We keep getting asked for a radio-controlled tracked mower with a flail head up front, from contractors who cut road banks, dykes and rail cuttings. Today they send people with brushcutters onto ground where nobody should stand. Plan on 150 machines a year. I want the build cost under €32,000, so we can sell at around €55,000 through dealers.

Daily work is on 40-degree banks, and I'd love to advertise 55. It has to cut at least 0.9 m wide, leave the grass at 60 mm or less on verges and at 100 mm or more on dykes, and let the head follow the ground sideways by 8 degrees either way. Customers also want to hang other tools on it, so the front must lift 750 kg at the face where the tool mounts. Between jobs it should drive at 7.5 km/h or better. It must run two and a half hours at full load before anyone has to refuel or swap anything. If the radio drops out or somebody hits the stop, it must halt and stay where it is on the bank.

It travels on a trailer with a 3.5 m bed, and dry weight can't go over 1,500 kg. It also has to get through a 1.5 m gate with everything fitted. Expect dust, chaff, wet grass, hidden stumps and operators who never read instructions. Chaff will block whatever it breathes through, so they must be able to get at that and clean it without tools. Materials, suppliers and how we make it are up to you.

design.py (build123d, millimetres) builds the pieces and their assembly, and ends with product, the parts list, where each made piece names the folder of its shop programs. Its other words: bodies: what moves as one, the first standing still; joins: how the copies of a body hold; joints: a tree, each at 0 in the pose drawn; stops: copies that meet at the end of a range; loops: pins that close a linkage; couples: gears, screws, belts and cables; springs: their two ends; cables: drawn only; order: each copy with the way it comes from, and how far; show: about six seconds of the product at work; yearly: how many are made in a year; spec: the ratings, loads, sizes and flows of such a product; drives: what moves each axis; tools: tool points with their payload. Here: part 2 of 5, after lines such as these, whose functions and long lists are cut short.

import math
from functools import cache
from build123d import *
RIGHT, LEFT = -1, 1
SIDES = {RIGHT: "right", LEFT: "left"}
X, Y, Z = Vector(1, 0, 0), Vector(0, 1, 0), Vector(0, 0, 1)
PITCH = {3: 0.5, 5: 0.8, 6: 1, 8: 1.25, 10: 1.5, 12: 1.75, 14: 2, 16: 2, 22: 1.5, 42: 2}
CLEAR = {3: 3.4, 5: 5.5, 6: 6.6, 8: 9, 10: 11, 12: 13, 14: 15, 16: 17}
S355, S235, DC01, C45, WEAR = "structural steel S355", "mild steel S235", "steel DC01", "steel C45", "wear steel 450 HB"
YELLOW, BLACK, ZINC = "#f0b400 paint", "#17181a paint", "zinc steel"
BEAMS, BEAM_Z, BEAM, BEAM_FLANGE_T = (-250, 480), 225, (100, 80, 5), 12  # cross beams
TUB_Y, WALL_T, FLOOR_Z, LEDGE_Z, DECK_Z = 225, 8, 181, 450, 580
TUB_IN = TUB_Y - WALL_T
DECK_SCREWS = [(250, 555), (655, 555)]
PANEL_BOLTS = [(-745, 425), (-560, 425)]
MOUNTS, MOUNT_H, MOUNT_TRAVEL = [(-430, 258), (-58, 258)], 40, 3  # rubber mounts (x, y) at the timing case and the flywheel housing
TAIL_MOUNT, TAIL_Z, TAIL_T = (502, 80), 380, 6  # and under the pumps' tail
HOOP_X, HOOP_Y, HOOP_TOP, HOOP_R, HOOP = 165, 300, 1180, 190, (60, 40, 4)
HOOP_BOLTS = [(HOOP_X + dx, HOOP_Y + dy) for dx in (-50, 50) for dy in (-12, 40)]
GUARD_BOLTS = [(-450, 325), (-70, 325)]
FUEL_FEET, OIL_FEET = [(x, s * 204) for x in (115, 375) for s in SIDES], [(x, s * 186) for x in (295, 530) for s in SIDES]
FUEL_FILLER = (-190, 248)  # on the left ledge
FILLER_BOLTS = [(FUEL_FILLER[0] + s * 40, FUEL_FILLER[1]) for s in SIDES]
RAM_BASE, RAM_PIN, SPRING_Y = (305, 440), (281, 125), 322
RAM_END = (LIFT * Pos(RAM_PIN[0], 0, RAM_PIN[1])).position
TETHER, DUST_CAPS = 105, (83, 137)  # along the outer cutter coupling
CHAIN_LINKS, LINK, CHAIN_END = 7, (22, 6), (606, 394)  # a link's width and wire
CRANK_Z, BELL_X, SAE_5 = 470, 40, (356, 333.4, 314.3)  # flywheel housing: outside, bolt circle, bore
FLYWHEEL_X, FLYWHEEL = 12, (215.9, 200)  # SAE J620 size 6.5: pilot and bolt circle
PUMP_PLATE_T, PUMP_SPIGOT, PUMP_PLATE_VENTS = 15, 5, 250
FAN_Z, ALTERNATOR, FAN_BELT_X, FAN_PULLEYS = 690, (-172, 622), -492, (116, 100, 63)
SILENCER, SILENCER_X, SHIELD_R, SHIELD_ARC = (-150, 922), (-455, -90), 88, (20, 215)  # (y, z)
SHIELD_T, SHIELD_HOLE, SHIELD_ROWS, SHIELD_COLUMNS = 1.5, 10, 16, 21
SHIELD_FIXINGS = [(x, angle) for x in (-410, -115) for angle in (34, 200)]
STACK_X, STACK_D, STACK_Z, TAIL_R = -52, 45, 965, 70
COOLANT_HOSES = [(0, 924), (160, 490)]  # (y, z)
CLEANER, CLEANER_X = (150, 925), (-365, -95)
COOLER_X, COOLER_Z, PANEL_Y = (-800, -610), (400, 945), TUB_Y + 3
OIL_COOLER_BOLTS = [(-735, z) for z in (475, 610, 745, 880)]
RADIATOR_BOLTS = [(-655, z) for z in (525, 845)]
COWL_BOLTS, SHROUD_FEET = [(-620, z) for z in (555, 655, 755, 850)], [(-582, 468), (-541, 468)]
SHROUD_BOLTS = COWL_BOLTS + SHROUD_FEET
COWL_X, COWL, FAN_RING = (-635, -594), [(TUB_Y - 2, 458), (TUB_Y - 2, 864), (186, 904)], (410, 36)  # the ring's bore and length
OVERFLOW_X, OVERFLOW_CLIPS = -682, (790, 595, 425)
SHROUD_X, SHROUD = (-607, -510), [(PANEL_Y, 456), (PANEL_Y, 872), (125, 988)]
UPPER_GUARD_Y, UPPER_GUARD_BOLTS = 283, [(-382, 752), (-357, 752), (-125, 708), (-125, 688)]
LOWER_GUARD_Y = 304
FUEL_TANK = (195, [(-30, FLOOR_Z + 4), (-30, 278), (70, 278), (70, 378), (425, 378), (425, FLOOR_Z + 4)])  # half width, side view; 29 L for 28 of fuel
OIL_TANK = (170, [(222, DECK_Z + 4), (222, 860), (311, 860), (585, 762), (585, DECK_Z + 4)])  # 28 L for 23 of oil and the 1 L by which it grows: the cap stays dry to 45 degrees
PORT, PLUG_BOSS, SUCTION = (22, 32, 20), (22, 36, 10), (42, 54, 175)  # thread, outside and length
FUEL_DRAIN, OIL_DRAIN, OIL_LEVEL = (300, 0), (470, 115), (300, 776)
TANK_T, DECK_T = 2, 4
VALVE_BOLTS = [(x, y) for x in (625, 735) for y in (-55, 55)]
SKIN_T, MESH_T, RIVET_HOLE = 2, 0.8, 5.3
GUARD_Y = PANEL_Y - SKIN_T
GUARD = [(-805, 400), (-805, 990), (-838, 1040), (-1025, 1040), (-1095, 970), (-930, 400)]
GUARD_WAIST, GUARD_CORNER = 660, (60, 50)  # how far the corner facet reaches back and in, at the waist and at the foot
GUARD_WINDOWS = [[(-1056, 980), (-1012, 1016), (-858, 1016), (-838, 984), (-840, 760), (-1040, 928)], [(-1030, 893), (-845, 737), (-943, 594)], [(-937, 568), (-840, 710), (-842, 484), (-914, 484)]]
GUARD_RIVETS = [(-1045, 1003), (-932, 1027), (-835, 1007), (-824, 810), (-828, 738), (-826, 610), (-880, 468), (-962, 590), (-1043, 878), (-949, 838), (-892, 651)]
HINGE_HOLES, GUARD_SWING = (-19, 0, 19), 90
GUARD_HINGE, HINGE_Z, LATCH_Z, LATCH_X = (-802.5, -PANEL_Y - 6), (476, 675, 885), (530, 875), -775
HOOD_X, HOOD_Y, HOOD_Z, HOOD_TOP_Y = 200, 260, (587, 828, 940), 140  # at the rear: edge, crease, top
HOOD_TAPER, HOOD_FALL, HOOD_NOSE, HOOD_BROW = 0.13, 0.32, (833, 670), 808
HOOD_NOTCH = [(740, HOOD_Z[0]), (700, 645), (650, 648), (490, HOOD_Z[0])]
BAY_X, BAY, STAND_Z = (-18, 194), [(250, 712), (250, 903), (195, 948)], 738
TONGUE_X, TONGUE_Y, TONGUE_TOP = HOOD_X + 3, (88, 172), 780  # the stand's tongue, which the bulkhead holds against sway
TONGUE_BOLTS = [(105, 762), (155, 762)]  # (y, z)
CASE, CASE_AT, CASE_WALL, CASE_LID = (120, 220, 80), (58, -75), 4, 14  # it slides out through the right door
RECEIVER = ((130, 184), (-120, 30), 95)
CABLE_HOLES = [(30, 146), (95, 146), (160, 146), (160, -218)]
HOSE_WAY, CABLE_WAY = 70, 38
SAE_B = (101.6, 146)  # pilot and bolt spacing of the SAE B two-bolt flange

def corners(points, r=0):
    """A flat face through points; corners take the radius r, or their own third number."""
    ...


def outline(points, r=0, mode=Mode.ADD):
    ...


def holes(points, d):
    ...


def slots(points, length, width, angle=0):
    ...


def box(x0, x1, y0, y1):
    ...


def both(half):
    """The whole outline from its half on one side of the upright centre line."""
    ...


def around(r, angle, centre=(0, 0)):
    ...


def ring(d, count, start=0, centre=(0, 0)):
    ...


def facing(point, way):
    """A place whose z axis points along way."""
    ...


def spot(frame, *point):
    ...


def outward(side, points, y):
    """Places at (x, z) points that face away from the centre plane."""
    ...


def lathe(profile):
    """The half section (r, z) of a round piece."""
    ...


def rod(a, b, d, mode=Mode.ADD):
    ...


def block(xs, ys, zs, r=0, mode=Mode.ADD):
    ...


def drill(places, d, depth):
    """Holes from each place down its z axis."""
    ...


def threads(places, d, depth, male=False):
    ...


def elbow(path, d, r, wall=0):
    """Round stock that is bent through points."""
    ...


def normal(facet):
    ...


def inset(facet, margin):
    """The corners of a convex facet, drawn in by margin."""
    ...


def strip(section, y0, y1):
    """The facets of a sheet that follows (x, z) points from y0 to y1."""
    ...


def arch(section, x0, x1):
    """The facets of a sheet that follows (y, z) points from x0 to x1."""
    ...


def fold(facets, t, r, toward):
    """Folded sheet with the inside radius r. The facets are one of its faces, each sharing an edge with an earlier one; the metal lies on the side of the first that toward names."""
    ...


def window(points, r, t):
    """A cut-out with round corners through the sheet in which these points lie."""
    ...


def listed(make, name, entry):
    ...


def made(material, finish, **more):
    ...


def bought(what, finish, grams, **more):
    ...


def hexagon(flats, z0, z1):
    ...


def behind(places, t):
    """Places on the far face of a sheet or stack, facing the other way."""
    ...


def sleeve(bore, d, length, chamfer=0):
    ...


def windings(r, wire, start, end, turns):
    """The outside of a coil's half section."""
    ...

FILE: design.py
def coil(length, d, wire, bores):
    """An extension spring along z, between the centres of two eyes with these bores; their pins lie along y."""
    eyes = [(bores[0] / 2 + wire / 2, 0), (bores[1] / 2 + wire / 2, length)]
    start, end = eyes[0][0] + 16, length - eyes[1][0] - 12
    turns, r = round((end - start) / (1.5 * wire)), d / 2
    ribs = windings(r, wire, start, end, turns)
    with BuildPart() as p:
        revolve(lathe([(0, start), *ribs, (r - wire / 2, end), (0, end), (0, end - 2), (r - wire, end - 2), (r - wire, start + 2), (0, start + 2)]), Axis.Z)
        for (radius, z), way, root in zip(eyes, (1, -1), (start, end)):
            add(Solid.make_torus(radius, wire / 2, Plane((0, 0, z), X, Y)))
            rod((0, 0, z + way * radius), (0, 0, root + way), wire - 1)
    return p.part


FLOAT_L = math.dist(RAM_BASE, CHAIN_END)


@bought("extension spring 8 x 46, 31 coils, 305 between its eyes, 24 N/mm, 400 N initial tension", ZINC, 1550, material="spring steel")
def make_float_spring():
    return coil(FLOAT_L, 46, 8, (20.1, 17))


@bought("short-link chain 6 mm, with an end ring", ZINC, 250, material="steel")
def make_float_chain():
    """Along z from the pin that its ring lies on; the spring's eye hangs in the last link."""
    length, (width, wire) = math.dist((RAM_END.X, RAM_END.Z), CHAIN_END), LINK
    start, eye = 26, 20.1
    pitch = (length - start) / CHAIN_LINKS
    with BuildPart() as p:
        with BuildSketch(Plane((0, 0, (start - eye / 2) / 2), Z, Y)):
            SlotOverall(start + eye / 2 + 2 * wire, eye + 2 * wire)
            SlotOverall(start + eye / 2, eye, mode=Mode.SUBTRACT)
        extrude(amount=wire / 2, both=True)
        for k in range(CHAIN_LINKS):
            with BuildSketch(Plane((0, 0, start + (k + 0.5) * pitch), Z, Y if k % 2 else X)):
                SlotOverall(pitch + 2 * wire - 1, width)
                SlotOverall(pitch - 1, width - 2 * wire, mode=Mode.SUBTRACT)
            extrude(amount=wire / 2, both=True)
    return p.part


@bought("rubber dust cap for a quick coupling, with tether and ring", "#1d4f9c rubber", 35, material="rubber NBR")
def make_dust_cap():
    """Origin in the ring that is stretched round the coupling; the cap hangs along -y."""
    with BuildPart() as p:
        with BuildSketch():
            outline(box(-2.5, 2.5, -TETHER - 1, 0))
            Circle(23)
            Circle(18.5, mode=Mode.SUBTRACT)
        extrude(amount=2, both=True)
        revolve(facing((0, -TETHER, 0), Y) * lathe([(0, 0), (20, 0), (23, -3), (23, -38), (26, -38), (26, -44), (21, -44), (21, -4), (0, -4)]), Axis.Y)
    return p.part


def quick_coupling(d, bore):
    """Both halves and the hose's ferrule, along z from the bracket's face."""
    r = d / 2
    with BuildPart() as p:
        revolve(lathe([(4, -55), (10, -55), (10, -10), (11, -10), (11, 0), (r - 2, 0), (r - 2, 30), (r, 32), (r, 78), (r - 3, 80), (r - 3, 86), (r, 88), (r, 108), (r - 3, 112), (r - 3, 140), (r - 2, 142), (r - 2, 192), (4, 192)]), Axis.Z)
        for z in (0, 118):
            hexagon(d - 1, z, z + 16)
        rod((0, 0, -55), (0, 0, 192), bore, Mode.SUBTRACT)
    return p.part


@bought("flat-face quick coupling 3/4 inch, 350 bar, with bulkhead stud M22x1.5", ZINC, 1100, material="steel", threads=threads([Location()], 22, 10, True))
def make_cutter_coupling():
    return quick_coupling(44, 12)


@bought("flat-face quick coupling 3/8 inch, 350 bar, with bulkhead stud M22x1.5", ZINC, 480, material="steel", threads=threads([Location()], 22, 10, True))
def make_service_coupling():
    return quick_coupling(30, 8)


# ---------------------------------------------------------------- Engine and hydraulics
def on_crank(x, d, count, start=0):
    return [facing((x, y, z), X) for y, z in ring(d, count, start, (0, CRANK_Z))]


BELL_BOLTS, FLYWHEEL_BOLTS, PUMP_BOLTS = on_crank(BELL_X, SAE_5[1], 8, 22.5), on_crank(FLYWHEEL_X, FLYWHEEL[1], 6), on_crank(BELL_X + PUMP_PLATE_T, SAE_B[1], 2)
SILENCER_BOLTS = outward(RIGHT, [(-300, 762), (-240, 762)], 160)
CLEANER_BOLTS = outward(LEFT, [(-245, 768), (-205, 768)], 155)
ENGINE = "water-cooled three-cylinder diesel engine 28.2 kW at 2600 rpm, SAE 5 housing, with 12 V starter, 55 A alternator, fuel solenoid and throttle actuator"


@bought(ENGINE, "#1d1f22 paint", 132000, material="cast iron", threads=threads(BELL_BOLTS + SILENCER_BOLTS + CLEANER_BOLTS, 10, 18) + threads(outward(RIGHT, UPPER_GUARD_BOLTS, UPPER_GUARD_Y), 6, 14))
def make_engine():
    with BuildPart() as p:
        block((-445, -55), (-115, 115), (365, 720), 14)  # crankcase
        block((-430, -90), (-105, 105), (275, 385), 22)  # deep sump
        block((-445, -70), (-98, 98), (700, 800), 8)  # cylinder head
        block((-430, -85), (-55, 72), (780, 858), 20)  # rocker cover
        block((-475, -440), (-128, 185), (390, 675), 12)  # timing case
        rod((-65, 0, CRANK_Z), (BELL_X, 0, CRANK_Z), SAE_5[0])
        rod((-478, 0, FAN_Z), (-440, 0, FAN_Z), 96)  # water pump
        block((-468, -425), (-24, 24), (760, 942), 10)  # thermostat housing
        rod((-560, 0, FAN_Z), (-470, 0, FAN_Z), 20)
        block((-415, -100), (-160, -90), (735, 790), 8)  # exhaust manifold
        block((-415, -32), (90, 155), (740, 795), 8)  # inlet manifold
        block((-445, -262), (110, 196), (565, 690), 12)  # injection pump
        for k in range(3):
            rod((-400 + 45 * k, 160, 685), (-400 + 45 * k, 160, 718), 20)
        rod((-470, 120, 652), (-470, 215, 652), 46)  # oil filler
        rod((-300, 110, 505), (-300, 205, 505), 80)  # oil filter
        rod((-235, -160, 552), (-50, -160, 552), 96)  # starter
        rod((-190, -170, 618), (-70, -170, 618), 52)
        rod((-468, *ALTERNATOR), (-335, *ALTERNATOR), 124)  # alternator, which swings to tension the belt
        rod((FAN_BELT_X - 11, *ALTERNATOR), (-460, *ALTERNATOR), 17)
        for x, y in MOUNTS:
            for s in SIDES:
                block((x - 35, x + 35), (s * 110, s * (y + 30)), (LEDGE_Z + MOUNT_H, LEDGE_Z + MOUNT_H + 12))
        for xs, zs in (((-395, -344), (740, 764)), ((-138, -112), (676, 720))):
            block(xs, (-UPPER_GUARD_Y, -90), zs)  # brackets for the side guard
        rod((-40, 0, CRANK_Z), (BELL_X, 0, CRANK_Z), SAE_5[2], Mode.SUBTRACT)
        rod((-480, 0, CRANK_Z), (0, 0, CRANK_Z), 50.2, Mode.SUBTRACT)
        drill([Pos(x, s * y, LEDGE_Z + MOUNT_H + 12) for x, y in MOUNTS for s in SIDES], CLEAR[10], 12)
        drill(BELL_BOLTS + SILENCER_BOLTS + CLEANER_BOLTS, 10, 18)
        drill(outward(RIGHT, UPPER_GUARD_BOLTS, UPPER_GUARD_Y), 6, 14)
    return p.part


def grooved(d, bore):
    """The half section of a one-groove pulley, about z = 0."""
    return [(bore / 2, -11), (d / 2 + 2.75, -11), *vee(d / 2, 0, 14), (d / 2 + 2.75, 11), (bore / 2, 11)]


@bought(ENGINE, "steel", 28000, material="steel", threads=threads(FLYWHEEL_BOLTS, 8, 16))
def make_crankshaft():
    with BuildPart() as p:
        rod((FAN_BELT_X, 0, CRANK_Z), (0, 0, CRANK_Z), 50)
        rod((-39.8, 0, CRANK_Z), (FLYWHEEL_X + 4, 0, CRANK_Z), 296)  # flywheel
        rod((FLYWHEEL_X, 0, CRANK_Z), (FLYWHEEL_X + 4, 0, CRANK_Z), FLYWHEEL[0], Mode.SUBTRACT)
        revolve(facing((FAN_BELT_X, 0, CRANK_Z), X) * lathe(grooved(FAN_PULLEYS[0], 0)), Axis((0, 0, CRANK_Z), X))
        drill(FLYWHEEL_BOLTS, 8, 16)
    return p.part


@bought(ENGINE, "black plastic", 1500, material="PA6")
def make_fan():
    """Along z from the middle of its pulley, toward the radiator. A suction fan: it turns clockwise, seen from the radiator."""
    with BuildPart() as p:
        revolve(lathe(grooved(FAN_PULLEYS[1], 20.1)), Axis.Z)
        revolve(lathe([(10.05, 11), (30, 11), (30, 45), (65, 45), (65, 95), (0, 95), (0, 68.1), (10.05, 68.1)]), Axis.Z)
        for k in range(7):
            extrude(Rot(0, 0, 360 * k / 7) * Pos(0, 0, 70) * Rot(-26, 0, 0) * corners([(52, -22), (196, -48, 18), (196, 48, 18), (52, 22)]), amount=1.5, both=True)
    return p.part


@bought(ENGINE, "steel", 350, material="steel")
def make_alternator_pulley():
    with BuildPart() as p:
        revolve(lathe(grooved(FAN_PULLEYS[2], 17.1)), Axis.Z)
    return p.part


@bought("V-belt XPA 932", "black rubber", 105, material="rubber")
def make_fan_belt():
    return vee_belt([(*centre, d / 2) for centre, d in zip(((0, CRANK_Z), (0, FAN_Z), ALTERNATOR), FAN_PULLEYS)])


@bought("captive rubber engine mount 60 x 40 in a steel cup, 400 N/mm, buffered stops at 3 mm each way, M10 stud and M10 thread", "black rubber", 390, material="rubber", threads=threads([Location()], 10, 24, True) + threads([Pos(0, 0, MOUNT_H)], 10, 14))
def make_engine_mount():
    """The 230 kg power unit, its centre at x = -110, presses each of the rear, middle and front pair with 510, 400 and 230 N.
    The cup catches the core's collar on slopes and in jolts, and so keeps the fan off its ring."""
    bore, lip, lip_z = 28, 22, MOUNT_H - 8
    collar, neck, collar_z, plate_z = bore - MOUNT_TRAVEL, lip - MOUNT_TRAVEL, lip_z - MOUNT_TRAVEL, lip_z + 2 + MOUNT_TRAVEL
    cup = [(30, 0), (30, lip_z + 2), (lip, lip_z + 2), (lip, lip_z), (bore, lip_z), (bore, 2)]
    core = [(23, 2), (23, collar_z - 3), (collar, collar_z - 3), (collar, collar_z), (neck, collar_z), (neck, plate_z), (30, plate_z), (30, MOUNT_H)]
    with BuildPart() as p:
        revolve(lathe([(0, -24), (5, -24), (5, 0), *cup, *core, (5, MOUNT_H), (5, MOUNT_H - 14), (0, MOUNT_H - 14)]), Axis.Z)
    return p.part


def spline():
    """SAE B spline, 7/8 inch, 13 teeth."""
    return corners([around(r, 360 * (k + f) / 13) for k in range(13) for r, f in ((9.4, 0), (11, 0.2), (11, 0.5), (9.4, 0.7))])


@bought("flexible flywheel coupling 150 N m, SAE 6.5, hub splined 7/8 inch 13 T", "black plastic", 1900, material="PA6-GF30")
def make_flywheel_coupling():
    with BuildPart() as p:
        revolve(lathe([(0, 0), (FLYWHEEL[0] / 2 - 0.03, 0), (FLYWHEEL[0] / 2 - 0.03, 10), (45, 10), (40, 26), (0, 26)]), Axis.Z)
        extrude(Pos(0, 0, 4) * spline(), amount=22, dir=Z, mode=Mode.SUBTRACT)
        drill([Pos(x, y, 10) for x, y in ring(FLYWHEEL[1], 6)], CLEAR[8], 10)
    return p.part


PUMP_PILOT, PUMP_REGISTER = SAE_5[2] - 0.06, SAE_B[0] + 0.05


def pump_plate(spigot, register):
    """Origin on the pump's face; the spigot points along +z."""
    with BuildPart() as p:
        with BuildSketch():
            Circle(SAE_5[0] / 2 + 2)
        extrude(amount=PUMP_PLATE_T)
        with BuildSketch(Plane.XY.offset(PUMP_PLATE_T)):
            Circle(spigot / 2)  # SAE 5 housing
        extrude(amount=PUMP_SPIGOT)
        with BuildSketch():
            Circle(register / 2)  # SAE B pad
            for spots, d in ((ring(SAE_B[1], 2), 12), (ring(SAE_5[1], 8, 22.5), CLEAR[10]), (ring(PUMP_PLATE_VENTS, 6, 30), CLEAR[6])):
                with Locations(*spots):
                    Circle(d / 2)
        extrude(amount=PUMP_PLATE_T + PUMP_SPIGOT, mode=Mode.SUBTRACT)
    return p.part


@made(S355, BLACK)
def make_pump_plate():
    return pump_plate(PUMP_PILOT, PUMP_REGISTER)


TAIL_FEET = [Pos(TAIL_MOUNT[0], s * TAIL_MOUNT[1], TAIL_Z) for s in SIDES]


@made(S235, BLACK)
def make_pump_stool():
    """It stands on the front cross beam and carries the mounts of the pumps' tail."""
    y = TAIL_MOUNT[1] + 45
    with BuildPart() as p:
        fold(arch(both([(y, BEAM_Z + BEAM[1] / 2), (y, TAIL_Z - TAIL_T)]), BEAMS[1] - 20, TAIL_MOUNT[0] + 30), TAIL_T, 8, Y)
        drill(TAIL_FEET, CLEAR[10], TAIL_T)
    return p.part


PUMPS = ("pump stack, SAE B, with tail foot: closed-loop axial piston sections 22 + 22 + 35 cc with 12 V proportional control, reliefs at 320, 320 and 250 bar, "
         "12 cc charge pump and 6 cc gear pump on one inlet")
PUMP_X = (165, 290, 412)  # right track, left track, cutter


@bought(PUMPS, "#1d1f22 paint", 44000, material="cast iron")
def make_pump_stack():
    with BuildPart() as p:
        with BuildSketch(Plane.YZ.offset(BELL_X + PUMP_PLATE_T)):
            with Locations((0, CRANK_Z)):
                SlotOverall(176, 120)
        extrude(amount=14)
        rod((BELL_X + 5, 0, CRANK_Z), (450, 0, CRANK_Z), SAE_B[0] - 0.05)
        for x in PUMP_X:
            block((x - 56, x + 56), (-80, 80), (CRANK_Z - 82, CRANK_Z + 62), 12)
            rod((x, -92, CRANK_Z + 76), (x, 92, CRANK_Z + 76), 40)  # the two solenoids
        block((460, 530), (-48, 48), (CRANK_Z - 50, CRANK_Z + 50), 14)
        block((TAIL_MOUNT[0] - 30, TAIL_MOUNT[0] + 30), (-TAIL_MOUNT[1] - 30, TAIL_MOUNT[1] + 30), (TAIL_Z + MOUNT_H, TAIL_Z + MOUNT_H + 12))
        drill([place * Pos(0, 0, MOUNT_H + 12) for place in TAIL_FEET], CLEAR[10], 12)
        rod((0, 0, CRANK_Z), (200, 0, CRANK_Z), 22.2, Mode.SUBTRACT)
        drill([place * Pos(0, 0, 14) for place in PUMP_BOLTS], CLEAR[12], 14)
    return p.part


@bought(PUMPS, "steel", 540, material="steel")
def make_pump_shaft():
    with BuildPart() as p:
        rod((BELL_X, 0, CRANK_Z), (199.9, 0, CRANK_Z), 22.1)
        extrude(facing((16, 0, CRANK_Z), X) * spline(), amount=BELL_X - 16, dir=X)
    return p.part


def tank_top(tank, x, y):
    """A place on the top of a tank."""
    (x0, z0), (x1, z1) = tank[1][-3:-1]
    return facing((x, y, z0 + (x - x0) * (z1 - z0) / (x1 - x0)), (z0 - z1, 0, x1 - x0))


FUEL_PORTS = [tank_top(FUEL_TANK, x, y) for x, y in ((112, 140), (100, -150), (140, -150), (180, -150), (330, 150))]  # filler, feed, return, breather, level sender
OIL_FRONT = OIL_TANK[1][-1][0]
OIL_PORTS = [tank_top(OIL_TANK, 360, 0), *[facing((OIL_FRONT, y, 722), X) for y in (60, -60, 0)]]  # filler, and under the oil's level valve return, cooler return and cutter drain
OIL_OUTLET = facing((OIL_FRONT, -128, DECK_Z + 50), X)
FUEL_PLUG, OIL_PLUG = (facing((*at, tank[1][0][1]), -Z) for at, tank in ((FUEL_DRAIN, FUEL_TANK), (OIL_DRAIN, OIL_TANK)))
(OIL_GLASS,) = outward(RIGHT, [OIL_LEVEL], OIL_TANK[0])


def tank_shell(tank, inlet, ports, outlets=()):
    """Rear, top and front of a tank. It stands on the trough's floor, its corners clipped to the bends, and is welded all round."""
    half, side, clip = tank[0] - TANK_T, tank[1], 1.2
    floor = side[0][1] + TANK_T
    end = lambda x, top: [(x, y, z) for y, z in both([(half - clip, floor), (half, floor + clip), (half, top)])]
    with BuildPart() as p:
        fold([end(*side[1]), *strip(side[1:-1], -half, half), end(*side[-2])], TANK_T, 3, X)
        drill(ports[:1], inlet, TANK_T)
        drill(ports[1:], 20, TANK_T)
        if outlets:
            drill(outlets, SUCTION[1] + 0.4, TANK_T)
    return p.part


def tank_trough(tank, bosses):
    half, (front, foot) = tank[0], tank[1][-1]
    side = [(x + (4 if x == front else -4), z + 5 * (z > foot)) for x, z in tank[1]]
    (x0, z), (x1, _) = side[0], side[-1]
    with BuildPart() as p:
        fold([[(x, y, z) for x, y in box(x0, x1, -half, half)], *[[(x, s * half, z) for x, z in side] for s in SIDES]], TANK_T, 2, Z)
        drill(bosses, 24, TANK_T)
    return p.part


@made(DC01, BLACK)
def make_fuel_tank_shell():
    return tank_shell(FUEL_TANK, 34, FUEL_PORTS)


@made(DC01, BLACK)
def make_fuel_tank_trough():
    return tank_trough(FUEL_TANK, [FUEL_PLUG])


@made(DC01, BLACK)
def make_oil_tank_shell():
    return tank_shell(OIL_TANK, 45, OIL_PORTS, [OIL_OUTLET])


@made(DC01, BLACK)
def make_oil_tank_trough():
    return tank_trough(OIL_TANK, [OIL_PLUG, OIL_GLASS])


@made(DC01, BLACK)
def make_tank_baffle():
    with BuildPart() as p:
        with BuildSketch():
            outline([(-130, 0), (130, 0), (130, 150, 10), (-130, 150, 10)])
            holes([(-80, 30), (0, 30), (80, 30)], 30)
        extrude(amount=TANK_T)
    return p.part


@made(S235, BLACK)
def make_tank_foot():
    with BuildPart() as p:
        with BuildSketch():
            RectangleRounded(50, 2 * TUB_IN - 2, 5)
            holes([(0, y) for _, y in FUEL_FEET[:2] + OIL_FEET[:2]], CLEAR[8])
        extrude(amount=4)
    return p.part


@made(S235, BLACK)
def make_tank_port():
    """Tapped M22x1.5 for a hose tail."""
    return sleeve(*PORT)


@made(S235, BLACK)
def make_plug_boss():
    return sleeve(*PLUG_BOSS)


@made(S235, BLACK)
def make_suction_pipe():
    """Tapped M42x2 at its outer end, the origin. It draws from halfway along the floor, near the right wall, which stays under oil on slopes."""
    thread, d, length = SUCTION
    with BuildPart() as p:
        Cylinder(d / 2, length, align=(Align.CENTER, Align.CENTER, Align.MAX))
        drill([Location()], thread - PITCH[thread], length)
        drill([Location()], thread, 24)
    return p.part


PORT_THREAD, TAIL_L = threads([Location()], PORT[0], 12, True), 22


def hose_tail(bore, d):
    """Origin on the port's face; its hose is drawn from the tip."""
    with BuildPart() as p:
        hexagon(27, 0, 8)
        rod((0, 0, -12), (0, 0, 0), PORT[0])
        rod((0, 0, 8), (0, 0, TAIL_L), d)
        rod((0, 0, -12), (0, 0, TAIL_L), bore, Mode.SUBTRACT)
    return p.part


INNER_BARB = 34


@bought("hose tail M22x1.5 with barbs for 8 mm hose outside and inside the tank, bonded seal and clips", ZINC, 75, material="steel", threads=PORT_THREAD)
def make_fuel_tail():
    """The pickup's hose hangs on the feed's inner barb."""
    with BuildPart() as p:
        add(hose_tail(6, 10))
        rod((0, 0, -INNER_BARB), (0, 0, -10), 10)
        rod((0, 0, -INNER_BARB), (0, 0, 0), 6, Mode.SUBTRACT)
    return p.part


@bought("stud coupling ISO 8434-1, M22x1.5 to 15 L, with bonded seal", ZINC, 70, material="steel", threads=PORT_THREAD)
def make_oil_union():
    return hose_tail(12, 22)


ELBOW_REACH, ELBOW_DROP = 38, 44


@bought("adjustable hose elbow M42x2 to 32 mm hose, with O-ring and clip", ZINC, 420, material="steel", threads=threads([Location()], SUCTION[0], 16, True))
def make_suction_elbow():
    """Origin on the pipe's face; its tail points along -y."""
    with BuildPart() as p:
        hexagon(50, 0, 10)
        rod((0, 0, -16), (0, 0, 0), SUCTION[0])
        rod((0, 0, 10), (0, 0, ELBOW_REACH + 20), 40)
        rod((0, 0, ELBOW_REACH), (0, -ELBOW_DROP, ELBOW_REACH), 36)
        rod((0, 0, -16), (0, 0, ELBOW_REACH + 17), 32, Mode.SUBTRACT)
        rod((0, 0, ELBOW_REACH), (0, -ELBOW_DROP, ELBOW_REACH), 30, Mode.SUBTRACT)
    return p.part


PLUG_THREAD = threads([Location()], PLUG_BOSS[0], PLUG_BOSS[2], True)


@bought("screw plug DIN 908 M22x1.5 with copper washer", ZINC, 45, material="steel", threads=PLUG_THREAD)
def make_drain_plug():
    with BuildPart() as p:
        rod((0, 0, -PLUG_BOSS[2]), (0, 0, 0), PLUG_BOSS[0])
        rod((0, 0, 0), (0, 0, 4), 27)
        extrude(Pos(0, 0, 4) * corners(ring(11.5, 6)), amount=8, dir=-Z, mode=Mode.SUBTRACT)
    return p.part


@bought("oil sight glass M22x1.5 with seal", "aluminium", 20, material="aluminium 6061-T6", threads=PLUG_THREAD)
def make_sight_glass():
    with BuildPart() as p:
        rod((0, 0, -PLUG_BOSS[2]), (0, 0, 0), PLUG_BOSS[0])
        hexagon(27, 0, 8)
        drill([Pos(0, 0, 8)], 16, 2)
    return p.part


FUEL_BREATHER = facing((HOOD_X + 9, 194, 815), X)


@bought("fuel tank breather with filter and roll-over valve, M8 stud, tail for 8 mm hose", "black plastic", 50, material="PA6", threads=threads([Location()], 8, 10, True))
def make_fuel_breather():
    """Its hose crosses from the tank's other side, so that some of it lies above the fuel on any slope up to 60 degrees."""
    with BuildPart() as p:
        rod((0, 0, -10), (0, 0, 0), 8)
        rod((0, 0, 0), (0, 0, 34), 32)
        rod((0, 0, 20), (0, -30, 20), 8)
    return p.part


@made(S235, BLACK)
def make_filler_spigot():
    return sleeve(34, 38, 35)


@made(S235, BLACK)
def make_sender_boss():
    return sleeve(*PORT)


@bought("fuel level sender 190 mm, 10 to 180 ohms, M22x1.5 with bonded seal", "black plastic", 140, material="stainless steel 304", threads=threads([Location()], 22, 14, True))
def make_fuel_sender():
    with BuildPart() as p:
        revolve(lathe([(0, -200), (7, -200), (7, -14), (11, -14), (11, 0), (8, 0), (8, 18), (0, 18)]), Axis.Z)
        hexagon(27, 0, 10)
    return p.part


FILLER_OUTLET = facing((FUEL_FILLER[0] + 52, FUEL_FILLER[1] - 13, LEDGE_Z + 110), (4, -1, 0))


@bought("remote fuel filler with foot, 38 mm outlet and sealed cap", BLACK, 800, material="steel")
def make_fuel_filler():
    (x, y), z = FUEL_FILLER, LEDGE_Z
    with BuildPart() as p:
        block((x - 52, x + 52), (y - 26, y + 26), (z, z + 4))
        revolve(Pos(x, y, z) * lathe([(0, 0), (25, 0), (25, 204), (30, 204), (30, 221), (27, 224), (0, 224)]), Axis((x, y, 0), Z))
        rod((x, y, FILLER_OUTLET.position.Z), FILLER_OUTLET.position, 38)
        drill([Pos(*at, z + 4) for at in FILLER_BOLTS], CLEAR[8], 4)
    return p.part


FILLER = "weld-on filler neck 50 mm with breather cap and roll-over valve"


@bought(FILLER, BLACK, 60, material="mild steel S235")
def make_filler_neck():
    return sleeve(46, 50, 26)


@bought(FILLER, ZINC, 120, material="steel")
def make_filler_cap():
    with BuildPart() as p:
        revolve(lathe([(0, 26), (25, 26), (25, 14), (30, 14), (30, 31), (27, 34), (0, 34)]), Axis.Z)
    return p.part


VALVE_FEET = [facing((x, y, DECK_Z), -Z) for x, y in VALVE_BOLTS]


@bought("hydraulic valve block, 12 V coils 18 W: lift with load holding and float, flap with load holding and 40 bar reliefs, brake release with its own inlet for charge pressure, main relief 200 bar", "aluminium", 9000, material="aluminium 6061-T6", threads=threads(VALVE_FEET, 8, 16))
def make_valve_block():
    with BuildPart() as p:
        block((610, 750), (-68, 68), (DECK_Z, DECK_Z + 60), 3)
        for x in (632, 680, 728):
            block((x - 20, x + 20), (-35, 35), (DECK_Z + 58, DECK_Z + 102), 3)
            rod((x, -95, DECK_Z + 81), (x, 95, DECK_Z + 81), 36)
        drill(VALVE_FEET, 8, 16)
    return p.part


FILTER_BOLTS = [Pos(x, -205, STAND_Z - 3) for x in (40, 80)]
FUSE_BOX_BOLTS = [Pos(x, 205, STAND_Z - 3) for x in (40, 80)]
RECEIVER_BOLTS = [facing((sum(RECEIVER[0]) / 2, y - 15 * s, STAND_Z), -Z) for s, y in zip(SIDES, RECEIVER[1])]
CASE_PLACE = Pos(*CASE_AT, STAND_Z)
CASE_FEET = [facing((x, y, 0), -Z) for x, y in box(-32, 32, -101, 92)]


@bought("diesel filter with water separator and bracket", "aluminium", 900, material="aluminium A380", threads=threads(FILTER_BOLTS, 6, 14))
def make_fuel_filter():
    with BuildPart() as p:
        block((28, 92), (-222, -188), (660, STAND_Z - 3))
        revolve(Pos(60, -205, 0) * lathe([(0, 476), (7, 476), (7, 510), (19, 514), (19, 575), (34, 590), (34, 628), (37, 630), (37, 644), (28, 664), (0, 664)]), Axis((60, -205, 0), Z))
        drill(FILTER_BOLTS, 6, 14)
    return p.part


@bought("sealed power box 12 V: feed-through stud, earth bar, 20 A control fuse, 30 A fuse and relay for the starter solenoid", "black plastic", 800, material="PA6-GF30", threads=threads(FUSE_BOX_BOLTS, 6, 14))
def make_fuse_box():
    with BuildPart() as p:
        block((0, 130), (170, 240), (590, STAND_Z - 3), 5)
        drill(FUSE_BOX_BOLTS, 6, 14)
    return p.part


@bought("oil cooler 450 x 470 x 60, with return filter and 2 bar cold-start bypass", "#2a2c2e paint", 9000, material="aluminium 3003-H14", threads=threads([place for s in SIDES for place in outward(s, OIL_COOLER_BOLTS, TUB_Y)] + [Pos(-750, s * 150, COOLER_Z[1]) for s in SIDES], 8, 16))
def make_oil_cooler():
    with BuildPart() as p:
        block((-770, -715), (-TUB_Y, TUB_Y), (455, COOLER_Z[1]))
        for k in range(22):
            block((-770, -767), (-190, 190), (490 + 19 * k, 500 + 19 * k), mode=Mode.SUBTRACT)
        drill([place for s in SIDES for place in outward(s, OIL_COOLER_BOLTS, TUB_Y)] + [Pos(-750, s * 150, COOLER_Z[1]) for s in SIDES], 8, 16)
    return p.part


@bought("water radiator 450 x 490 x 60 with pressure cap", "#2a2c2e paint", 9500, material="aluminium 3003-H14", threads=threads([place for s in SIDES for place in outward(s, RADIATOR_BOLTS, TUB_Y)], 8, 16))
def make_radiator():
    with BuildPart() as p:
        block((-700, -638), (-TUB_Y, TUB_Y), (455, 885))
        block((-702, -636), (-TUB_Y + 4, TUB_Y - 4), (875, 942), 12)  # top tank
        rod((-670, -120, 935), (-670, -120, 965), 36)
        block((-706, -634), (-142, -98), (962, 972), 4)  # cap
        rod((-669, 90, 935), (-669, 90, 962), 46)  # filler
        block((-678, -660), (45, 135), (958, 968), 3)
        for y, z in COOLANT_HOSES:
            rod((-645, y, z), (-615, y, z), 32)
        drill([place for s in SIDES for place in outward(s, RADIATOR_BOLTS, TUB_Y)], 8, 16)
    return p.part

def cooler_panel(more, tapped=()):
    (x0, x1), (z0, z1) = COOLER_X, COOLER_Z
    with BuildPart() as p:
        with BuildSketch():
            outline([(x0, z0), (-520, z0), (-520, 486), (x1, 486), (x1, 895), (-660, 895), (-660, z1), (x0, z1)], 4)
            holes(PANEL_BOLTS + OIL_COOLER_BOLTS + RADIATOR_BOLTS, CLEAR[8])
            holes(SHROUD_BOLTS, CLEAR[6])
            holes(more, CLEAR[5])
            if tapped:
                holes(tapped, 5)
        extrude(amount=PANEL_Y - TUB_Y)
    return p.part


def hinge_screws(side):
    """On the cooler's side of the hinges (1) or on the guard's (-1)."""
    return [(GUARD_HINGE[0] + side * 21, z + dz) for z in HINGE_Z for dz in HINGE_HOLES]


LATCH_SCREWS = [(LATCH_X, z + dz) for z in LATCH_Z for dz in (-19, 19)]
KEEPERS = [(-826, z) for z in LATCH_Z]
CLIP_REACH, CLIP_T = 13, 3.5
CLIP_SCREWS = [(OVERFLOW_X + CLIP_REACH, z) for z in OVERFLOW_CLIPS]


@made(S235, BLACK)
def make_right_cooler_panel():
    return cooler_panel(hinge_screws(1), CLIP_SCREWS)


@bought("P-clip for an 8 mm hose", ZINC, 6, material="steel")
def make_hose_clip():
    """Origin on the panel, under its screw."""
    with BuildPart() as p:
        block((-CLIP_REACH, 6), (-6, 6), (0, CLIP_T))
        rod((-CLIP_REACH, -6, 5.5), (-CLIP_REACH, 6, 5.5), 11)
        rod((-CLIP_REACH, -6, 5.5), (-CLIP_REACH, 6, 5.5), 8, Mode.SUBTRACT)
        drill([Pos(0, 0, CLIP_T)], CLEAR[5], CLIP_T)
    return p.part


@made(S235, BLACK)
def make_left_cooler_panel():
    return cooler_panel(LATCH_SCREWS)


@made(DC01, BLACK)
def make_cooler_lid():
    with BuildPart() as p:
        with BuildSketch():
            outline(box(COOLER_X[0], -708, -PANEL_Y, PANEL_Y), 4)
            holes([(-750, s * 150) for s in SIDES], CLEAR[8])
        extrude(amount=SKIN_T)
    return p.part


@made(DC01, BLACK)
def make_fan_cowl():
    """A tray against the radiator's face: the fan draws only through the cores."""
    edge, (x0, x1) = both(COWL), COWL_X
    rims = []
    for a, b in zip(edge, edge[1:] + edge[:1]):
        a, b = Vector(x1, *a), Vector(x1, *b)
        a, b = a + (b - a).normalized() * 2, b + (a - b).normalized() * 2
        rims.append([a, b, b + X * (x0 - x1), a + X * (x0 - x1)])
    with BuildPart() as p:
        fold([[(x1, y, z) for y, z in edge], *rims], SKIN_T, 2, X)
        drill([facing((x1 + SKIN_T, 0, FAN_Z), X)], FAN_RING[0], SKIN_T)
        drill([facing((x1 + SKIN_T, *COOLANT_HOSES[1]), X)], 36, SKIN_T)
        drill([place for s in SIDES for place in outward(s, COWL_BOLTS, TUB_Y)], CLEAR[6], SKIN_T)
    return p.part


@made(DC01, BLACK)
def make_fan_ring():
    """It clears the blade tips by 7 mm."""
    return sleeve(FAN_RING[0], FAN_RING[0] + 2 * SKIN_T, FAN_RING[1])


SHROUD_EDGE = both(SHROUD)


@made(DC01, BLACK)
def make_fan_shroud():
    (y, z0), (_, z1) = SHROUD[:2]
    facets = arch(SHROUD_EDGE, *SHROUD_X)
    sides = [[(x, s * y, z) for x, z in ((SHROUD_X[1], z0), (SHROUD_X[1], z1), (SHROUD_X[0], z1), (SHROUD_X[0], z1 - 8), (-632, z1 - 8), (-632, z0))] for s in SIDES]
    with BuildPart() as p:
        fold([facets[2], facets[1], facets[3], *sides], SKIN_T, 3, Z)
        drill([place for s in SIDES for place in outward(s, SHROUD_BOLTS, y + SKIN_T)], CLEAR[6], SKIN_T)
    return p.part


@made(DC01, BLACK)
def make_shroud_back():
    """It closes the shroud above the cowl, so that no finger reaches the fan from the radiator's cap."""
    (y0, z0), (y1, z1), foot = *SHROUD[1:], COWL[2][1] + 2 * SKIN_T
    with BuildPart() as p:
        with BuildSketch():
            outline(both([(y0 + (y1 - y0) * (foot - z0) / (z1 - z0), foot), (y1, z1, 3)]))
            slots([(0, COOLANT_HOSES[0][1] - 20)], 76, 36, 90)
        extrude(amount=SKIN_T)
    return p.part


@made(DC01, BLACK)
def make_fan_guard():
    """Its 8 mm slots lie 29 mm from the blades, where ISO 13857 asks 20; with the shroud's open foot they leave the air 0.13 m2."""
    with BuildSketch() as grille:
        for r in range(59, 205, 11):
            add(Face(Wire.make_circle(r + 4), [Wire.make_circle(r - 4)]))
        with PolarLocations(115, 10, 18):
            Rectangle(230, 5, mode=Mode.SUBTRACT)
        outline(box(-46, 46, -230, 0), mode=Mode.SUBTRACT)
    with BuildPart() as p:
        with BuildSketch():
            outline(both([(38, SHROUD[0][1]), *[(*point, 3 * (k > 0)) for k, point in enumerate(SHROUD)]]) + [(-38, FAN_Z + 38, 37), (38, FAN_Z + 38, 37)])
            with Locations((0, FAN_Z)):
                add(grille.sketch.faces().filter_by(lambda slot: slot.area > 100), mode=Mode.SUBTRACT)
            holes(COOLANT_HOSES[:1], 42)
            slots([(COOLANT_HOSES[1][0], COOLANT_HOSES[1][1] - 30)], 102, 42, 90)  # open below: the shroud lifts off the lower hose
            for s in SIDES:
                slots([(s * 120, 945), (s * 112, 922)], 80, 8, -48 * s)
        extrude(amount=SKIN_T)
    return p.part


SHIELD_SCREWS = [facing((x, *around(SHIELD_R, angle, SILENCER)), (0, *around(1, angle))) for x, angle in SHIELD_FIXINGS]


@bought("exhaust silencer 150 x 365 with inlet, bracket and outlet elbow", "#232323 paint", 5200, material="steel", threads=threads(SHIELD_SCREWS, 6, 12))
def make_silencer():
    (y, z), (x0, x1) = SILENCER, SILENCER_X
    with BuildPart() as p:
        revolve(facing((x0, y, z), X) * lathe([(0, 0), (68, 0, 6), (75, 6, 6), (75, x1 - x0 - 6, 6), (68, x1 - x0, 6), (0, x1 - x0)]), Axis((0, y, z), X))
        rod((-270, -128, 790), (-270, -128, 860), 48)
        block((-320, -220), (-166, -160), (745, 856))
        elbow([(x1 - 10, y, z - 20), (STACK_X, y, z - 20), (STACK_X, y, STACK_Z)], STACK_D, 34)
        for place in SHIELD_SCREWS:
            rod((place * Pos(0, 0, -0.4)).position, (place * Pos(0, 0, -20)).position, 16)
        drill(SHIELD_SCREWS, 6, 12)
        drill([place * Pos(0, 0, 6) for place in SILENCER_BOLTS], CLEAR[10], 6)
    return p.part


SHIELD_X = (SILENCER_X[0] - 5, SILENCER_X[1] + 12)
SHIELD_VENTS = [(x, angle) for i in range(SHIELD_COLUMNS) for k in range(SHIELD_ROWS)
                for x, angle in [(SHIELD_X[0] + 16 + 17.5 * i, SHIELD_ARC[0] + 11 + 11.5 * k)]
                if all(math.hypot(x - sx, math.radians(angle - sa) * SHIELD_R) > 15 for sx, sa in SHIELD_FIXINGS)]


@made(DC01, "#2a2d33 paint")
def make_silencer_shield():
    """About the x axis."""
    with BuildPart() as p:
        revolve(Rot(SHIELD_ARC[0], 0, 0) * corners(box(*SHIELD_X, SHIELD_R, SHIELD_R + SHIELD_T)), Axis.X, SHIELD_ARC[1] - SHIELD_ARC[0])
        add([Rot(angle, 0, 0) * Solid.make_box(SHIELD_HOLE, 6, SHIELD_HOLE, Plane((x - SHIELD_HOLE / 2, SHIELD_R - 2, -SHIELD_HOLE / 2))) for x, angle in SHIELD_VENTS], mode=Mode.SUBTRACT)
        drill([Pos(0, -SILENCER[0], -SILENCER[1]) * place * Pos(0, 0, 2) for place in SHIELD_SCREWS], CLEAR[6], 4)
    return p.part


TAIL_PIPE = [(0, 0, 0), (0, 0, 100), (0, -86, 136)]


@made(S235, "#232323 paint")
def make_tail_pipe():
    with BuildPart() as p:
        elbow(TAIL_PIPE, STACK_D, TAIL_R, 2)
    return p.part


@bought("exhaust band clamp 45 mm", "#232323 paint", 90, material="steel")
def make_exhaust_clamp():
    with BuildPart() as p:
        add(sleeve(STACK_D, STACK_D + 4, 36))
        block((-12, 12), (STACK_D / 2 + 1, STACK_D / 2 + 12), (10, 26))
    return p.part


@bought("dry air cleaner 5 inch with rain cap, band bracket and outlet elbow", "#26282b plastic", 1900, material="PP")
def make_air_cleaner():
    (y, z), (x0, x1) = CLEANER, CLEANER_X
    with BuildPart() as p:
        revolve(facing((x0, y, z), X) * lathe([(0, 0), (58, 0), (66, 8), (66, 62), (69, 62), (69, 72), (64, 72), (64, 120), (68, 120), (68, 160), (64, 160), (64, x1 - x0 - 8), (56, x1 - x0), (0, x1 - x0)]), Axis((0, y, z), X))
        revolve(Pos(-135, y - 20, 0) * lathe([(0, z), (26, z), (26, 1000), (63, 1000), (63, 1034), (22, 1060), (0, 1062)]), Axis((-135, y - 20, 0), Z))
        elbow([(x1 - 10, y - 22, z), (-60, y - 22, z), (-60, y - 22, 795)], 50, 36)
        block((-262, -188), (155, 161), (752, 866))
        block((-245, -205), (y + 40, y + 72), (z - 40, z + 58), 4)  # the band's lugs, with their screw
        rod((-225, y + 70, z + 44), (-225, y + 78, z + 44), 14)
        for s in SIDES:
            block((x0 + 38, x0 + 92), (y - 6, y + 6), (z + s * 60, z + s * 76), 3)  # the lid's clips
        drill([place * Pos(0, 0, 6) for place in CLEANER_BOLTS], CLEAR[10], 6)
    return p.part


@made(DC01, BLACK)
def make_upper_engine_guard():
    y, top = -UPPER_GUARD_Y, 820
    with BuildPart() as p:
        fold([[(x, y, z) for x, z in ((-466, top), (-466, 680), (-436, 655), (-72, 655), (-48, 695), (-48, top))], [(x, v, top) for x, v in box(-466, -48, y, y + 40)]], SKIN_T, 3, -Y)
        with BuildSketch(Plane.XZ.offset(-y)):
            with Locations(*[(-335 + 28.5 * k, 737) for k in range(7)]):
                SlotOverall(84, 7, rotation=90)
            with Locations(*UPPER_GUARD_BOLTS):
                Circle(CLEAR[6] / 2)
        extrude(amount=SKIN_T, mode=Mode.SUBTRACT)
    return p.part


def lower_guard():
    y, top, foot = -LOWER_GUARD_Y, 648, LEDGE_Z + SKIN_T
    with BuildPart() as p:
        fold([[(x, y, z) for x, z in ((-498, foot), (-498, 525), (-419, top), (-67, top), (-22, foot))], [(x, v, top) for x, v in box(-419, -67, y, y + 28)],
              [(x, v, foot) for x, v in box(-498, -22, y - 36, y)]], SKIN_T, 3, Y)
        with BuildSketch(Plane.XZ.offset(-y)):
            for k in range(9):
                with Locations((-370 + 34 * k, 530 + 28 * (k > 0) + 20 * (k == 8))):
                    SlotOverall(70 if k in (0, 8) else 140, 10, rotation=-45)
        extrude(amount=-SKIN_T, mode=Mode.SUBTRACT)
        drill([Pos(x, -v, foot) for x, v in GUARD_BOLTS], CLEAR[8], SKIN_T)
    return p.part


@made(DC01, BLACK)
def make_lower_engine_guard():
    return lower_guard()


@made(DC01, BLACK)
def make_left_engine_guard():
    with BuildPart() as p:
        add(mirror(lower_guard(), Plane.XZ, mode=Mode.PRIVATE))
    return p.part


# ---------------------------------------------------------------- Rear guard
def guard_point(k, s):
    return Vector(GUARD[k][0], s * GUARD_Y, GUARD[k][1])


def guard_corner(s):
    """Top, foot, inner foot and waist of the slanted corner."""
    top, foot, way = guard_point(4, s), guard_point(5, s), Vector(-1, -s, 0)
    waist = foot + (top - foot) * ((GUARD_WAIST - foot.Z) / (top.Z - foot.Z))
    return [top, foot, foot + way * GUARD_CORNER[1], waist + way * GUARD_CORNER[0]]


GUARD_ROOF = strip([(GUARD[0][0], COOLER_Z[1] + 8), *GUARD[1:5]], -GUARD_Y, GUARD_Y)
GUARD_BACK = [[guard_corner(s)[k] for s, k in ((RIGHT, a), (LEFT, a), (LEFT, b), (RIGHT, b))] for a, b in ((3, 2), (0, 3))]
MESHED = {"top": (GUARD_ROOF[2], Z, 26), "lower": (GUARD_BACK[0], -X, 32), "upper": (GUARD_BACK[1], -X, 32), "corner": (guard_corner(RIGHT), -Y, 20)}  # facet, its outside, width of the frame


BROW_DOWN = (guard_point(1, LEFT) - guard_point(2, LEFT)).normalized()
BROW = Location(Plane((GUARD[2][0], 0, GUARD[2][1]), -Y, BROW_DOWN.cross(Y)))  # on the roof's front slope, from its upper crease
BROW_RIVETS = [BROW * Pos(y, 40, SKIN_T) for y in (-150, 0, 150)]


def mesh_place(which, s=RIGHT):
    """The place of a mesh, on the inside of its facet; the left corner takes the right one's, turned over."""
    facet, out, _ = MESHED[which]
    facet = [Vector(p) for p in facet]
    up = normal(facet) * math.copysign(1, normal(facet).dot(out))
    flip = lambda v: Vector(v.X, -s * v.Y, v.Z)
    return Location(Plane(flip(facet[0] - up * MESH_T * (s == RIGHT)), flip(facet[1] - facet[0]), flip(up) * -s))


def mesh_rivets(which, s=RIGHT):
    facet, out, frame = MESHED[which]
    up = normal(facet) * math.copysign(1, normal(facet).dot(out))
    flip = lambda v: Vector(v.X, -s * v.Y, v.Z)
    return [facing(flip(p + up * SKIN_T), flip(up)) for p in inset(facet, frame * 0.6)]


def mesh(which):
    local = mesh_place(which).inverse()
    with BuildPart() as p:
        with BuildSketch():
            outline([spot(local, *point)[:2] for point in inset(MESHED[which][0], 5)], 3)
            holes([spot(local, *place.position)[:2] for place in mesh_rivets(which)], RIVET_HOLE)
        extrude(amount=MESH_T)
    return p.part


def guard_side(s, screws):
    with BuildPart() as p:
        fold([[guard_point(k, s) for k in range(6)], guard_corner(s)], SKIN_T, 2, Y * s)
        for pane in GUARD_WINDOWS:
            window([(x, s * GUARD_Y, z) for x, z in pane], 4, SKIN_T)
        window(inset(guard_corner(s), MESHED["corner"][2]), 3, SKIN_T)
        drill(outward(s, GUARD_RIVETS, PANEL_Y) + mesh_rivets("corner", s), RIVET_HOLE, SKIN_T)
        drill(outward(s, screws, PANEL_Y), CLEAR[5], SKIN_T)
    return p.part


@made(DC01, YELLOW)
def make_right_guard_side():
    return guard_side(RIGHT, hinge_screws(-1))


@made(DC01, YELLOW)
def make_left_guard_side():
    return guard_side(LEFT, KEEPERS)


@made(DC01, YELLOW)
def make_guard_roof():
    x0, x1, y = GUARD[3][0] + 26, GUARD[2][0] - 26, GUARD_Y - 26
    with BuildPart() as p:
        fold([GUARD_ROOF[k] for k in (2, 1, 0, 3)], SKIN_T, 2, Z)
        for a, b in ((x0, (x0 + x1) / 2 - 7), ((x0 + x1) / 2 + 7, x1)):
            window([(x, v, GUARD[2][1]) for x, v in box(a, b, -y, y)], 4, SKIN_T)
        window([spot(BROW, y, v, 0) for y, v in box(-y, y, 9, 25)], 4, SKIN_T)
        drill(mesh_rivets("top") + BROW_RIVETS, RIVET_HOLE, SKIN_T)
    return p.part


@made(DC01, YELLOW)
def make_guard_back():
    bottom = [guard_corner(RIGHT)[2], guard_corner(LEFT)[2], guard_point(5, LEFT), guard_point(0, LEFT), guard_point(0, RIGHT), guard_point(5, RIGHT)]
    with BuildPart() as p:
        fold([*GUARD_BACK, bottom], SKIN_T, 2, -X)
        for which in ("lower", "upper"):
            window(inset(MESHED[which][0], MESHED[which][2]), 6, SKIN_T)
            drill(mesh_rivets(which), RIVET_HOLE, SKIN_T)
    return p.part


def woven(grams):
    """Wire cloth off the roll, through which the cooling air comes in; its wires are drawn as one sheet"""
    return bought("woven wire mesh ISO 4783, 1.6 mm openings, 0.4 mm wire, 64% open, cut to shape", "#8c8c84 paint", grams, material="stainless steel 304", flexible=True)


@woven(125)
def make_side_mesh():
    with BuildPart() as p:
        with BuildSketch():
            outline([(x, z) for x, z, _ in inset([(*point, 0) for point in [(GUARD[0][0], 440), *GUARD[1:5], (-942, 440)]], 5)], 3)
            holes(GUARD_RIVETS, RIVET_HOLE)
            holes(hinge_screws(-1) + KEEPERS, CLEAR[5])
        extrude(amount=MESH_T)
    return p.part


@woven(80)
def make_top_mesh():
    return mesh("top")


@woven(125)
def make_upper_mesh():
    return mesh("upper")


@woven(85)
def make_lower_mesh():
    return mesh("lower")


@woven(25)
def make_corner_mesh():
    return mesh("corner")


@woven(20)
def make_brow_mesh():
    with BuildPart() as p:
        with BuildSketch():
            outline(box(12 - GUARD_Y, GUARD_Y - 12, 4, 52), 3)
            holes([spot(BROW.inverse(), *place.position)[:2] for place in BROW_RIVETS], RIVET_HOLE)
        extrude(amount=-MESH_T)
    return p.part


def make_rivet():
    with BuildPart() as p:
        revolve(lathe([(0, 2.6), (2.8, 2), (4.35, 0), (2.5, 0), (2.5, -2.8), (4.35, -2.8), (2.8, -4.8), (0, -5.4)]), Axis.Z)
    return p.part


make_rivet = listed(make_rivet, "Rivet", {"bought": "RIVET 5x2.8"})


def hinge_leaf(side, knuckles):
    """Origin on the pin, which is upright; the leaves lie on y = 6."""
    with BuildPart() as p:
        block((side * 6.5, side * 33), (2, 6), (-30, 30))
        for z0, z1 in knuckles:
            rod((0, 0, z0), (0, 0, z1), 11.6)
            block((0, side * 8), (1, 5.8), (z0, z1))
            if side > 0:
                block((-2, 4), (-11, 0), (z0, z1))  # the open leaf stops here
        drill([facing((side * 21, 2, dz), -Y) for dz in HINGE_HOLES], CLEAR[5], 4)
        rod((0, 0, -30), (0, 0, 30), 6 + 0.1 * (side < 0), Mode.ADD if side > 0 else Mode.SUBTRACT)
    return p.part


GUARD_HINGES = "friction hinge 60 x 66, 3 N m, with a stop at 90 degrees, black"  # the three hold the open guard on a slope of 15 degrees


@bought(GUARD_HINGES, BLACK, 75, material="steel")
def make_fixed_hinge_leaf():
    return hinge_leaf(1, [(-30, -15), (15, 30)])


@bought(GUARD_HINGES, BLACK, 65, material="steel")
def make_moving_hinge_leaf():
    return hinge_leaf(-1, [(-14.9, 14.9)])


LATCH = "over-centre draw latch with keeper, black"


@bought(LATCH, BLACK, 14, material="steel")
def make_latch_base():
    """Origin on the panel, under the lever's upright pin."""
    with BuildPart() as p:
        block((-10, 10), (0, 2), (-26, 26))
        for s in SIDES:
            block((-6, 6), (0, 14), (s * 10.1, s * 12.5))
        rod((0, 8, -11), (0, 8, 11), 4)
        drill([facing((0, 2, dz), Y) for dz in (-19, 19)], CLEAR[5], 2)
    return p.part


@bought(LATCH, BLACK, 40, material="steel")
def make_latch_lever():
    with BuildPart() as p:
        rod((0, 8, -10), (0, 8, 10), 10)
        block((-63, 0), (10.5, 13), (-10, 10))
        block((-63, -60.2), (5, 13), (-10, 10))
        rod((0, 8, -10), (0, 8, 10), 4.1, Mode.SUBTRACT)
    return p.part


@bought("keeper for a draw latch, black", BLACK, 6, material="steel")
def make_latch_keeper():
    with BuildPart() as p:
        block((-9, 9), (-10, 10), (0, 2))
        block((-9, -6), (-10, 10), (0, 8))
        drill([Pos(0, 0, 2)], CLEAR[5], 2)
    return p.part


# ---------------------------------------------------------------- Hoop, hood and electrical bay
HOOP_PATH = both([(HOOP_Y, LEDGE_Z + 10), (HOOP_Y, HOOP_TOP - HOOP[1] / 2)])


@made(S355, BLACK)
def make_roll_hoop():
    with BuildPart() as p:
        with BuildLine(Plane.YZ):
            FilletPolyline(*HOOP_PATH, radius=HOOP_R)
        with BuildSketch(Plane((0, *HOOP_PATH[0]))):
            RectangleRounded(*HOOP[:2], 2 * HOOP[2])
            RectangleRounded(HOOP[0] - 2 * HOOP[2], HOOP[1] - 2 * HOOP[2], HOOP[2], mode=Mode.SUBTRACT)
        sweep()
    return p.part


@made(S355, BLACK)
def make_hoop_foot():
    with BuildPart() as p:
        with BuildSketch():
            outline(box(-68, 68, -30, 58), 8)
            holes([(x - HOOP_X, y - HOOP_Y) for x, y in HOOP_BOLTS], CLEAR[12])
            holes([(0, 0)], 10)  # vent
        extrude(amount=10)
    return p.part


@made(S355, BLACK)
def make_hoop_gusset():
    with BuildPart() as p:
        with BuildSketch():
            outline([(0, 0), (30, 0), (30, 8), (6, 85), (0, 85)])
        extrude(amount=6)
    return p.part


@made(S355, BLACK)
def make_lifting_eye():
    with BuildPart() as p:
        with BuildSketch():
            outline(both([(55, 0), (26, -62, 24)]))
            holes([(0, -28)], 32)
        extrude(amount=12)
    return p.part


def hood_points(s):
    """The rear edge from bottom to top, then the nose from top to bottom."""
    side = lambda x, z: Vector(x, s * (HOOD_Y - HOOD_TAPER * (x - HOOD_X)), z)
    rear = [side(HOOD_X, HOOD_Z[0]), side(HOOD_X, HOOD_Z[1]), Vector(HOOD_X, s * HOOD_TOP_Y, HOOD_Z[2])]
    crease, x = side(*HOOD_NOSE), HOOD_BROW
    z, slant = HOOD_Z[2] - HOOD_FALL * (x - HOOD_X), normal([rear[1], rear[2], crease])
    top = Vector(x, crease.Y - (slant.X * (x - crease.X) + slant.Z * (z - crease.Z)) / slant.Y, z)
    foot = side(crease.X + (x - crease.X) * (HOOD_Z[0] - crease.Z) / (z - crease.Z), HOOD_Z[0])
    return [*rear, top, crease, foot, *[side(*point) for point in HOOD_NOTCH]]


HOOD = {s: hood_points(s) for s in SIDES}
NOSE = [HOOD[LEFT][5], HOOD[LEFT][4], HOOD[LEFT][3], HOOD[RIGHT][3], HOOD[RIGHT][4], HOOD[RIGHT][5]]
NOSE_UP = (HOOD[LEFT][3] - HOOD[LEFT][4] - Y * (HOOD[LEFT][3].Y - HOOD[LEFT][4].Y)).normalized()
NOSE_PLACE = Location(Plane((NOSE[0].X, 0, NOSE[0].Z), Y, Y.cross(NOSE_UP)))
NOSE_SCREWS = [NOSE_PLACE * Pos(s * 100, 18, 0) for s in SIDES]
HOOD_SCREWS = [facing((HOOD_X + 28, s * 80, HOOD_Z[2] - 28 * HOOD_FALL), (HOOD_FALL, 0, 1)) for s in SIDES]


@made(DC01, YELLOW)
def make_hood():
    top = [HOOD[RIGHT][2], HOOD[RIGHT][3], HOOD[LEFT][3], HOOD[LEFT][2]]
    with BuildPart() as p:
        fold([top, *[HOOD[s][1:5] for s in SIDES], *[[*HOOD[s][:2], *HOOD[s][4:]] for s in SIDES]], SKIN_T, 4, Z)
        drill([place * Pos(0, 0, SKIN_T) for place in HOOD_SCREWS], CLEAR[6], SKIN_T)
    return p.part


@made(DC01, YELLOW)
def make_hood_nose():
    with BuildPart() as p:
        with BuildSketch():
            outline([spot(NOSE_PLACE.inverse(), *point)[:2] for point in NOSE])
            holes([(s * 100, 18) for s in SIDES], CLEAR[6])
        extrude(amount=SKIN_T)
    return p.part


def grommet(hole, t):
    """Origin on the upper face of the sheet."""
    r = hole / 2
    with BuildPart() as p:
        revolve(lathe([(r - 3, 3, 1), (r + 4, 3, 2), (r + 4, 0), (r, 0), (r, -t), (r + 2, -t), (r + 2, -t - 3, 2), (r - 3, -t - 3, 1)]), Axis.Z)
    return p.part


@bought("rubber grommet for a 70 mm hole in 4 mm sheet", "black rubber", 14, material="rubber EPDM")
def make_hose_grommet():
    return grommet(HOSE_WAY, DECK_T)


@bought("rubber grommet for a 38 mm hole in 3 mm sheet", "black rubber", 7, material="rubber EPDM")
def make_cable_grommet():
    return grommet(CABLE_WAY, 3)


CABLE_GUIDES = [facing((340, s * 160, DECK_Z - DECK_T - 25), X) for s in SIDES]


@made(S235, BLACK)
def make_cable_guide():
    """Under the deck; a battery cable is tied to it."""
    with BuildPart() as p:
        with BuildSketch():
            outline(both([(28, -28, 12), (28, 25)]))
            holes([(0, 0)], CABLE_WAY)
        extrude(amount=-3)
    return p.part


SUCTION_END = spot(OIL_OUTLET, 0, -ELBOW_DROP, PORT[2] + ELBOW_REACH)
HOSE_WAYS = [Pos(x, s * y, DECK_Z) for x, y in ((722, 109), (795, 70)) for s in SIDES]
BULKHEAD_WAYS = [facing((HOOD_X + 9, s * 186, 650), X) for s in SIDES]
STAND_WAYS = [Pos(*at, STAND_Z) for at in CABLE_HOLES]
TONGUE_SEATS = [facing((TONGUE_X, y, z), -X) for y, z in TONGUE_BOLTS]


@made(S235, BLACK)
def make_deck():
    x0, x1, tip = HOOD_X + 4, 690, NOSE[0].X + ((DECK_Z - NOSE[0].Z) * NOSE_UP.X - DECK_T) / NOSE_UP.Z
    top = [(x, y, DECK_Z) for y, x in both([(TUB_IN, x0), (TUB_IN, x1), (140, x1 + 60), (140, tip)])]
    with BuildPart() as p:
        fold([top, *[[(x, s * TUB_IN, z) for x, z in box(x0, x1, DECK_Z - 42, DECK_Z)] for s in SIDES],
              [Vector(tip, y, DECK_Z) + NOSE_UP * v for y, v in box(-140, 140, 0, 42)]], DECK_T, 4, -Z)
        drill([place for s in SIDES for place in outward(s, DECK_SCREWS, TUB_IN)] + [Pos(x, y, DECK_Z) for x, y in VALVE_BOLTS + OIL_FEET], CLEAR[8], DECK_T)
        drill(HOSE_WAYS, HOSE_WAY, DECK_T)
        drill([Pos(*at, DECK_Z) for at in (SUCTION_END[:2], OIL_DRAIN)], 56, DECK_T)
        drill(NOSE_SCREWS, CLEAR[6], DECK_T)
    return p.part


@made(S235, BLACK)
def make_bulkhead():
    x = HOOD_X + 6
    top = HOOD_Z[2] - 6 * HOOD_FALL
    with BuildPart() as p:
        fold([[(x, y, z) for y, z in both([(205, DECK_Z), (215, 610), (215, 845), (115, top - 20), (115, top)])],
              [(x + v, y, top - v * HOOD_FALL) for y, v in box(-115, 115, 0, 38)]], 3, 3, X)
        drill(HOOD_SCREWS, CLEAR[6], 3)
        drill(BULKHEAD_WAYS, CABLE_WAY, 3)
        drill([FUEL_BREATHER, *behind(TONGUE_SEATS, 6)], CLEAR[8], 3)
    return p.part
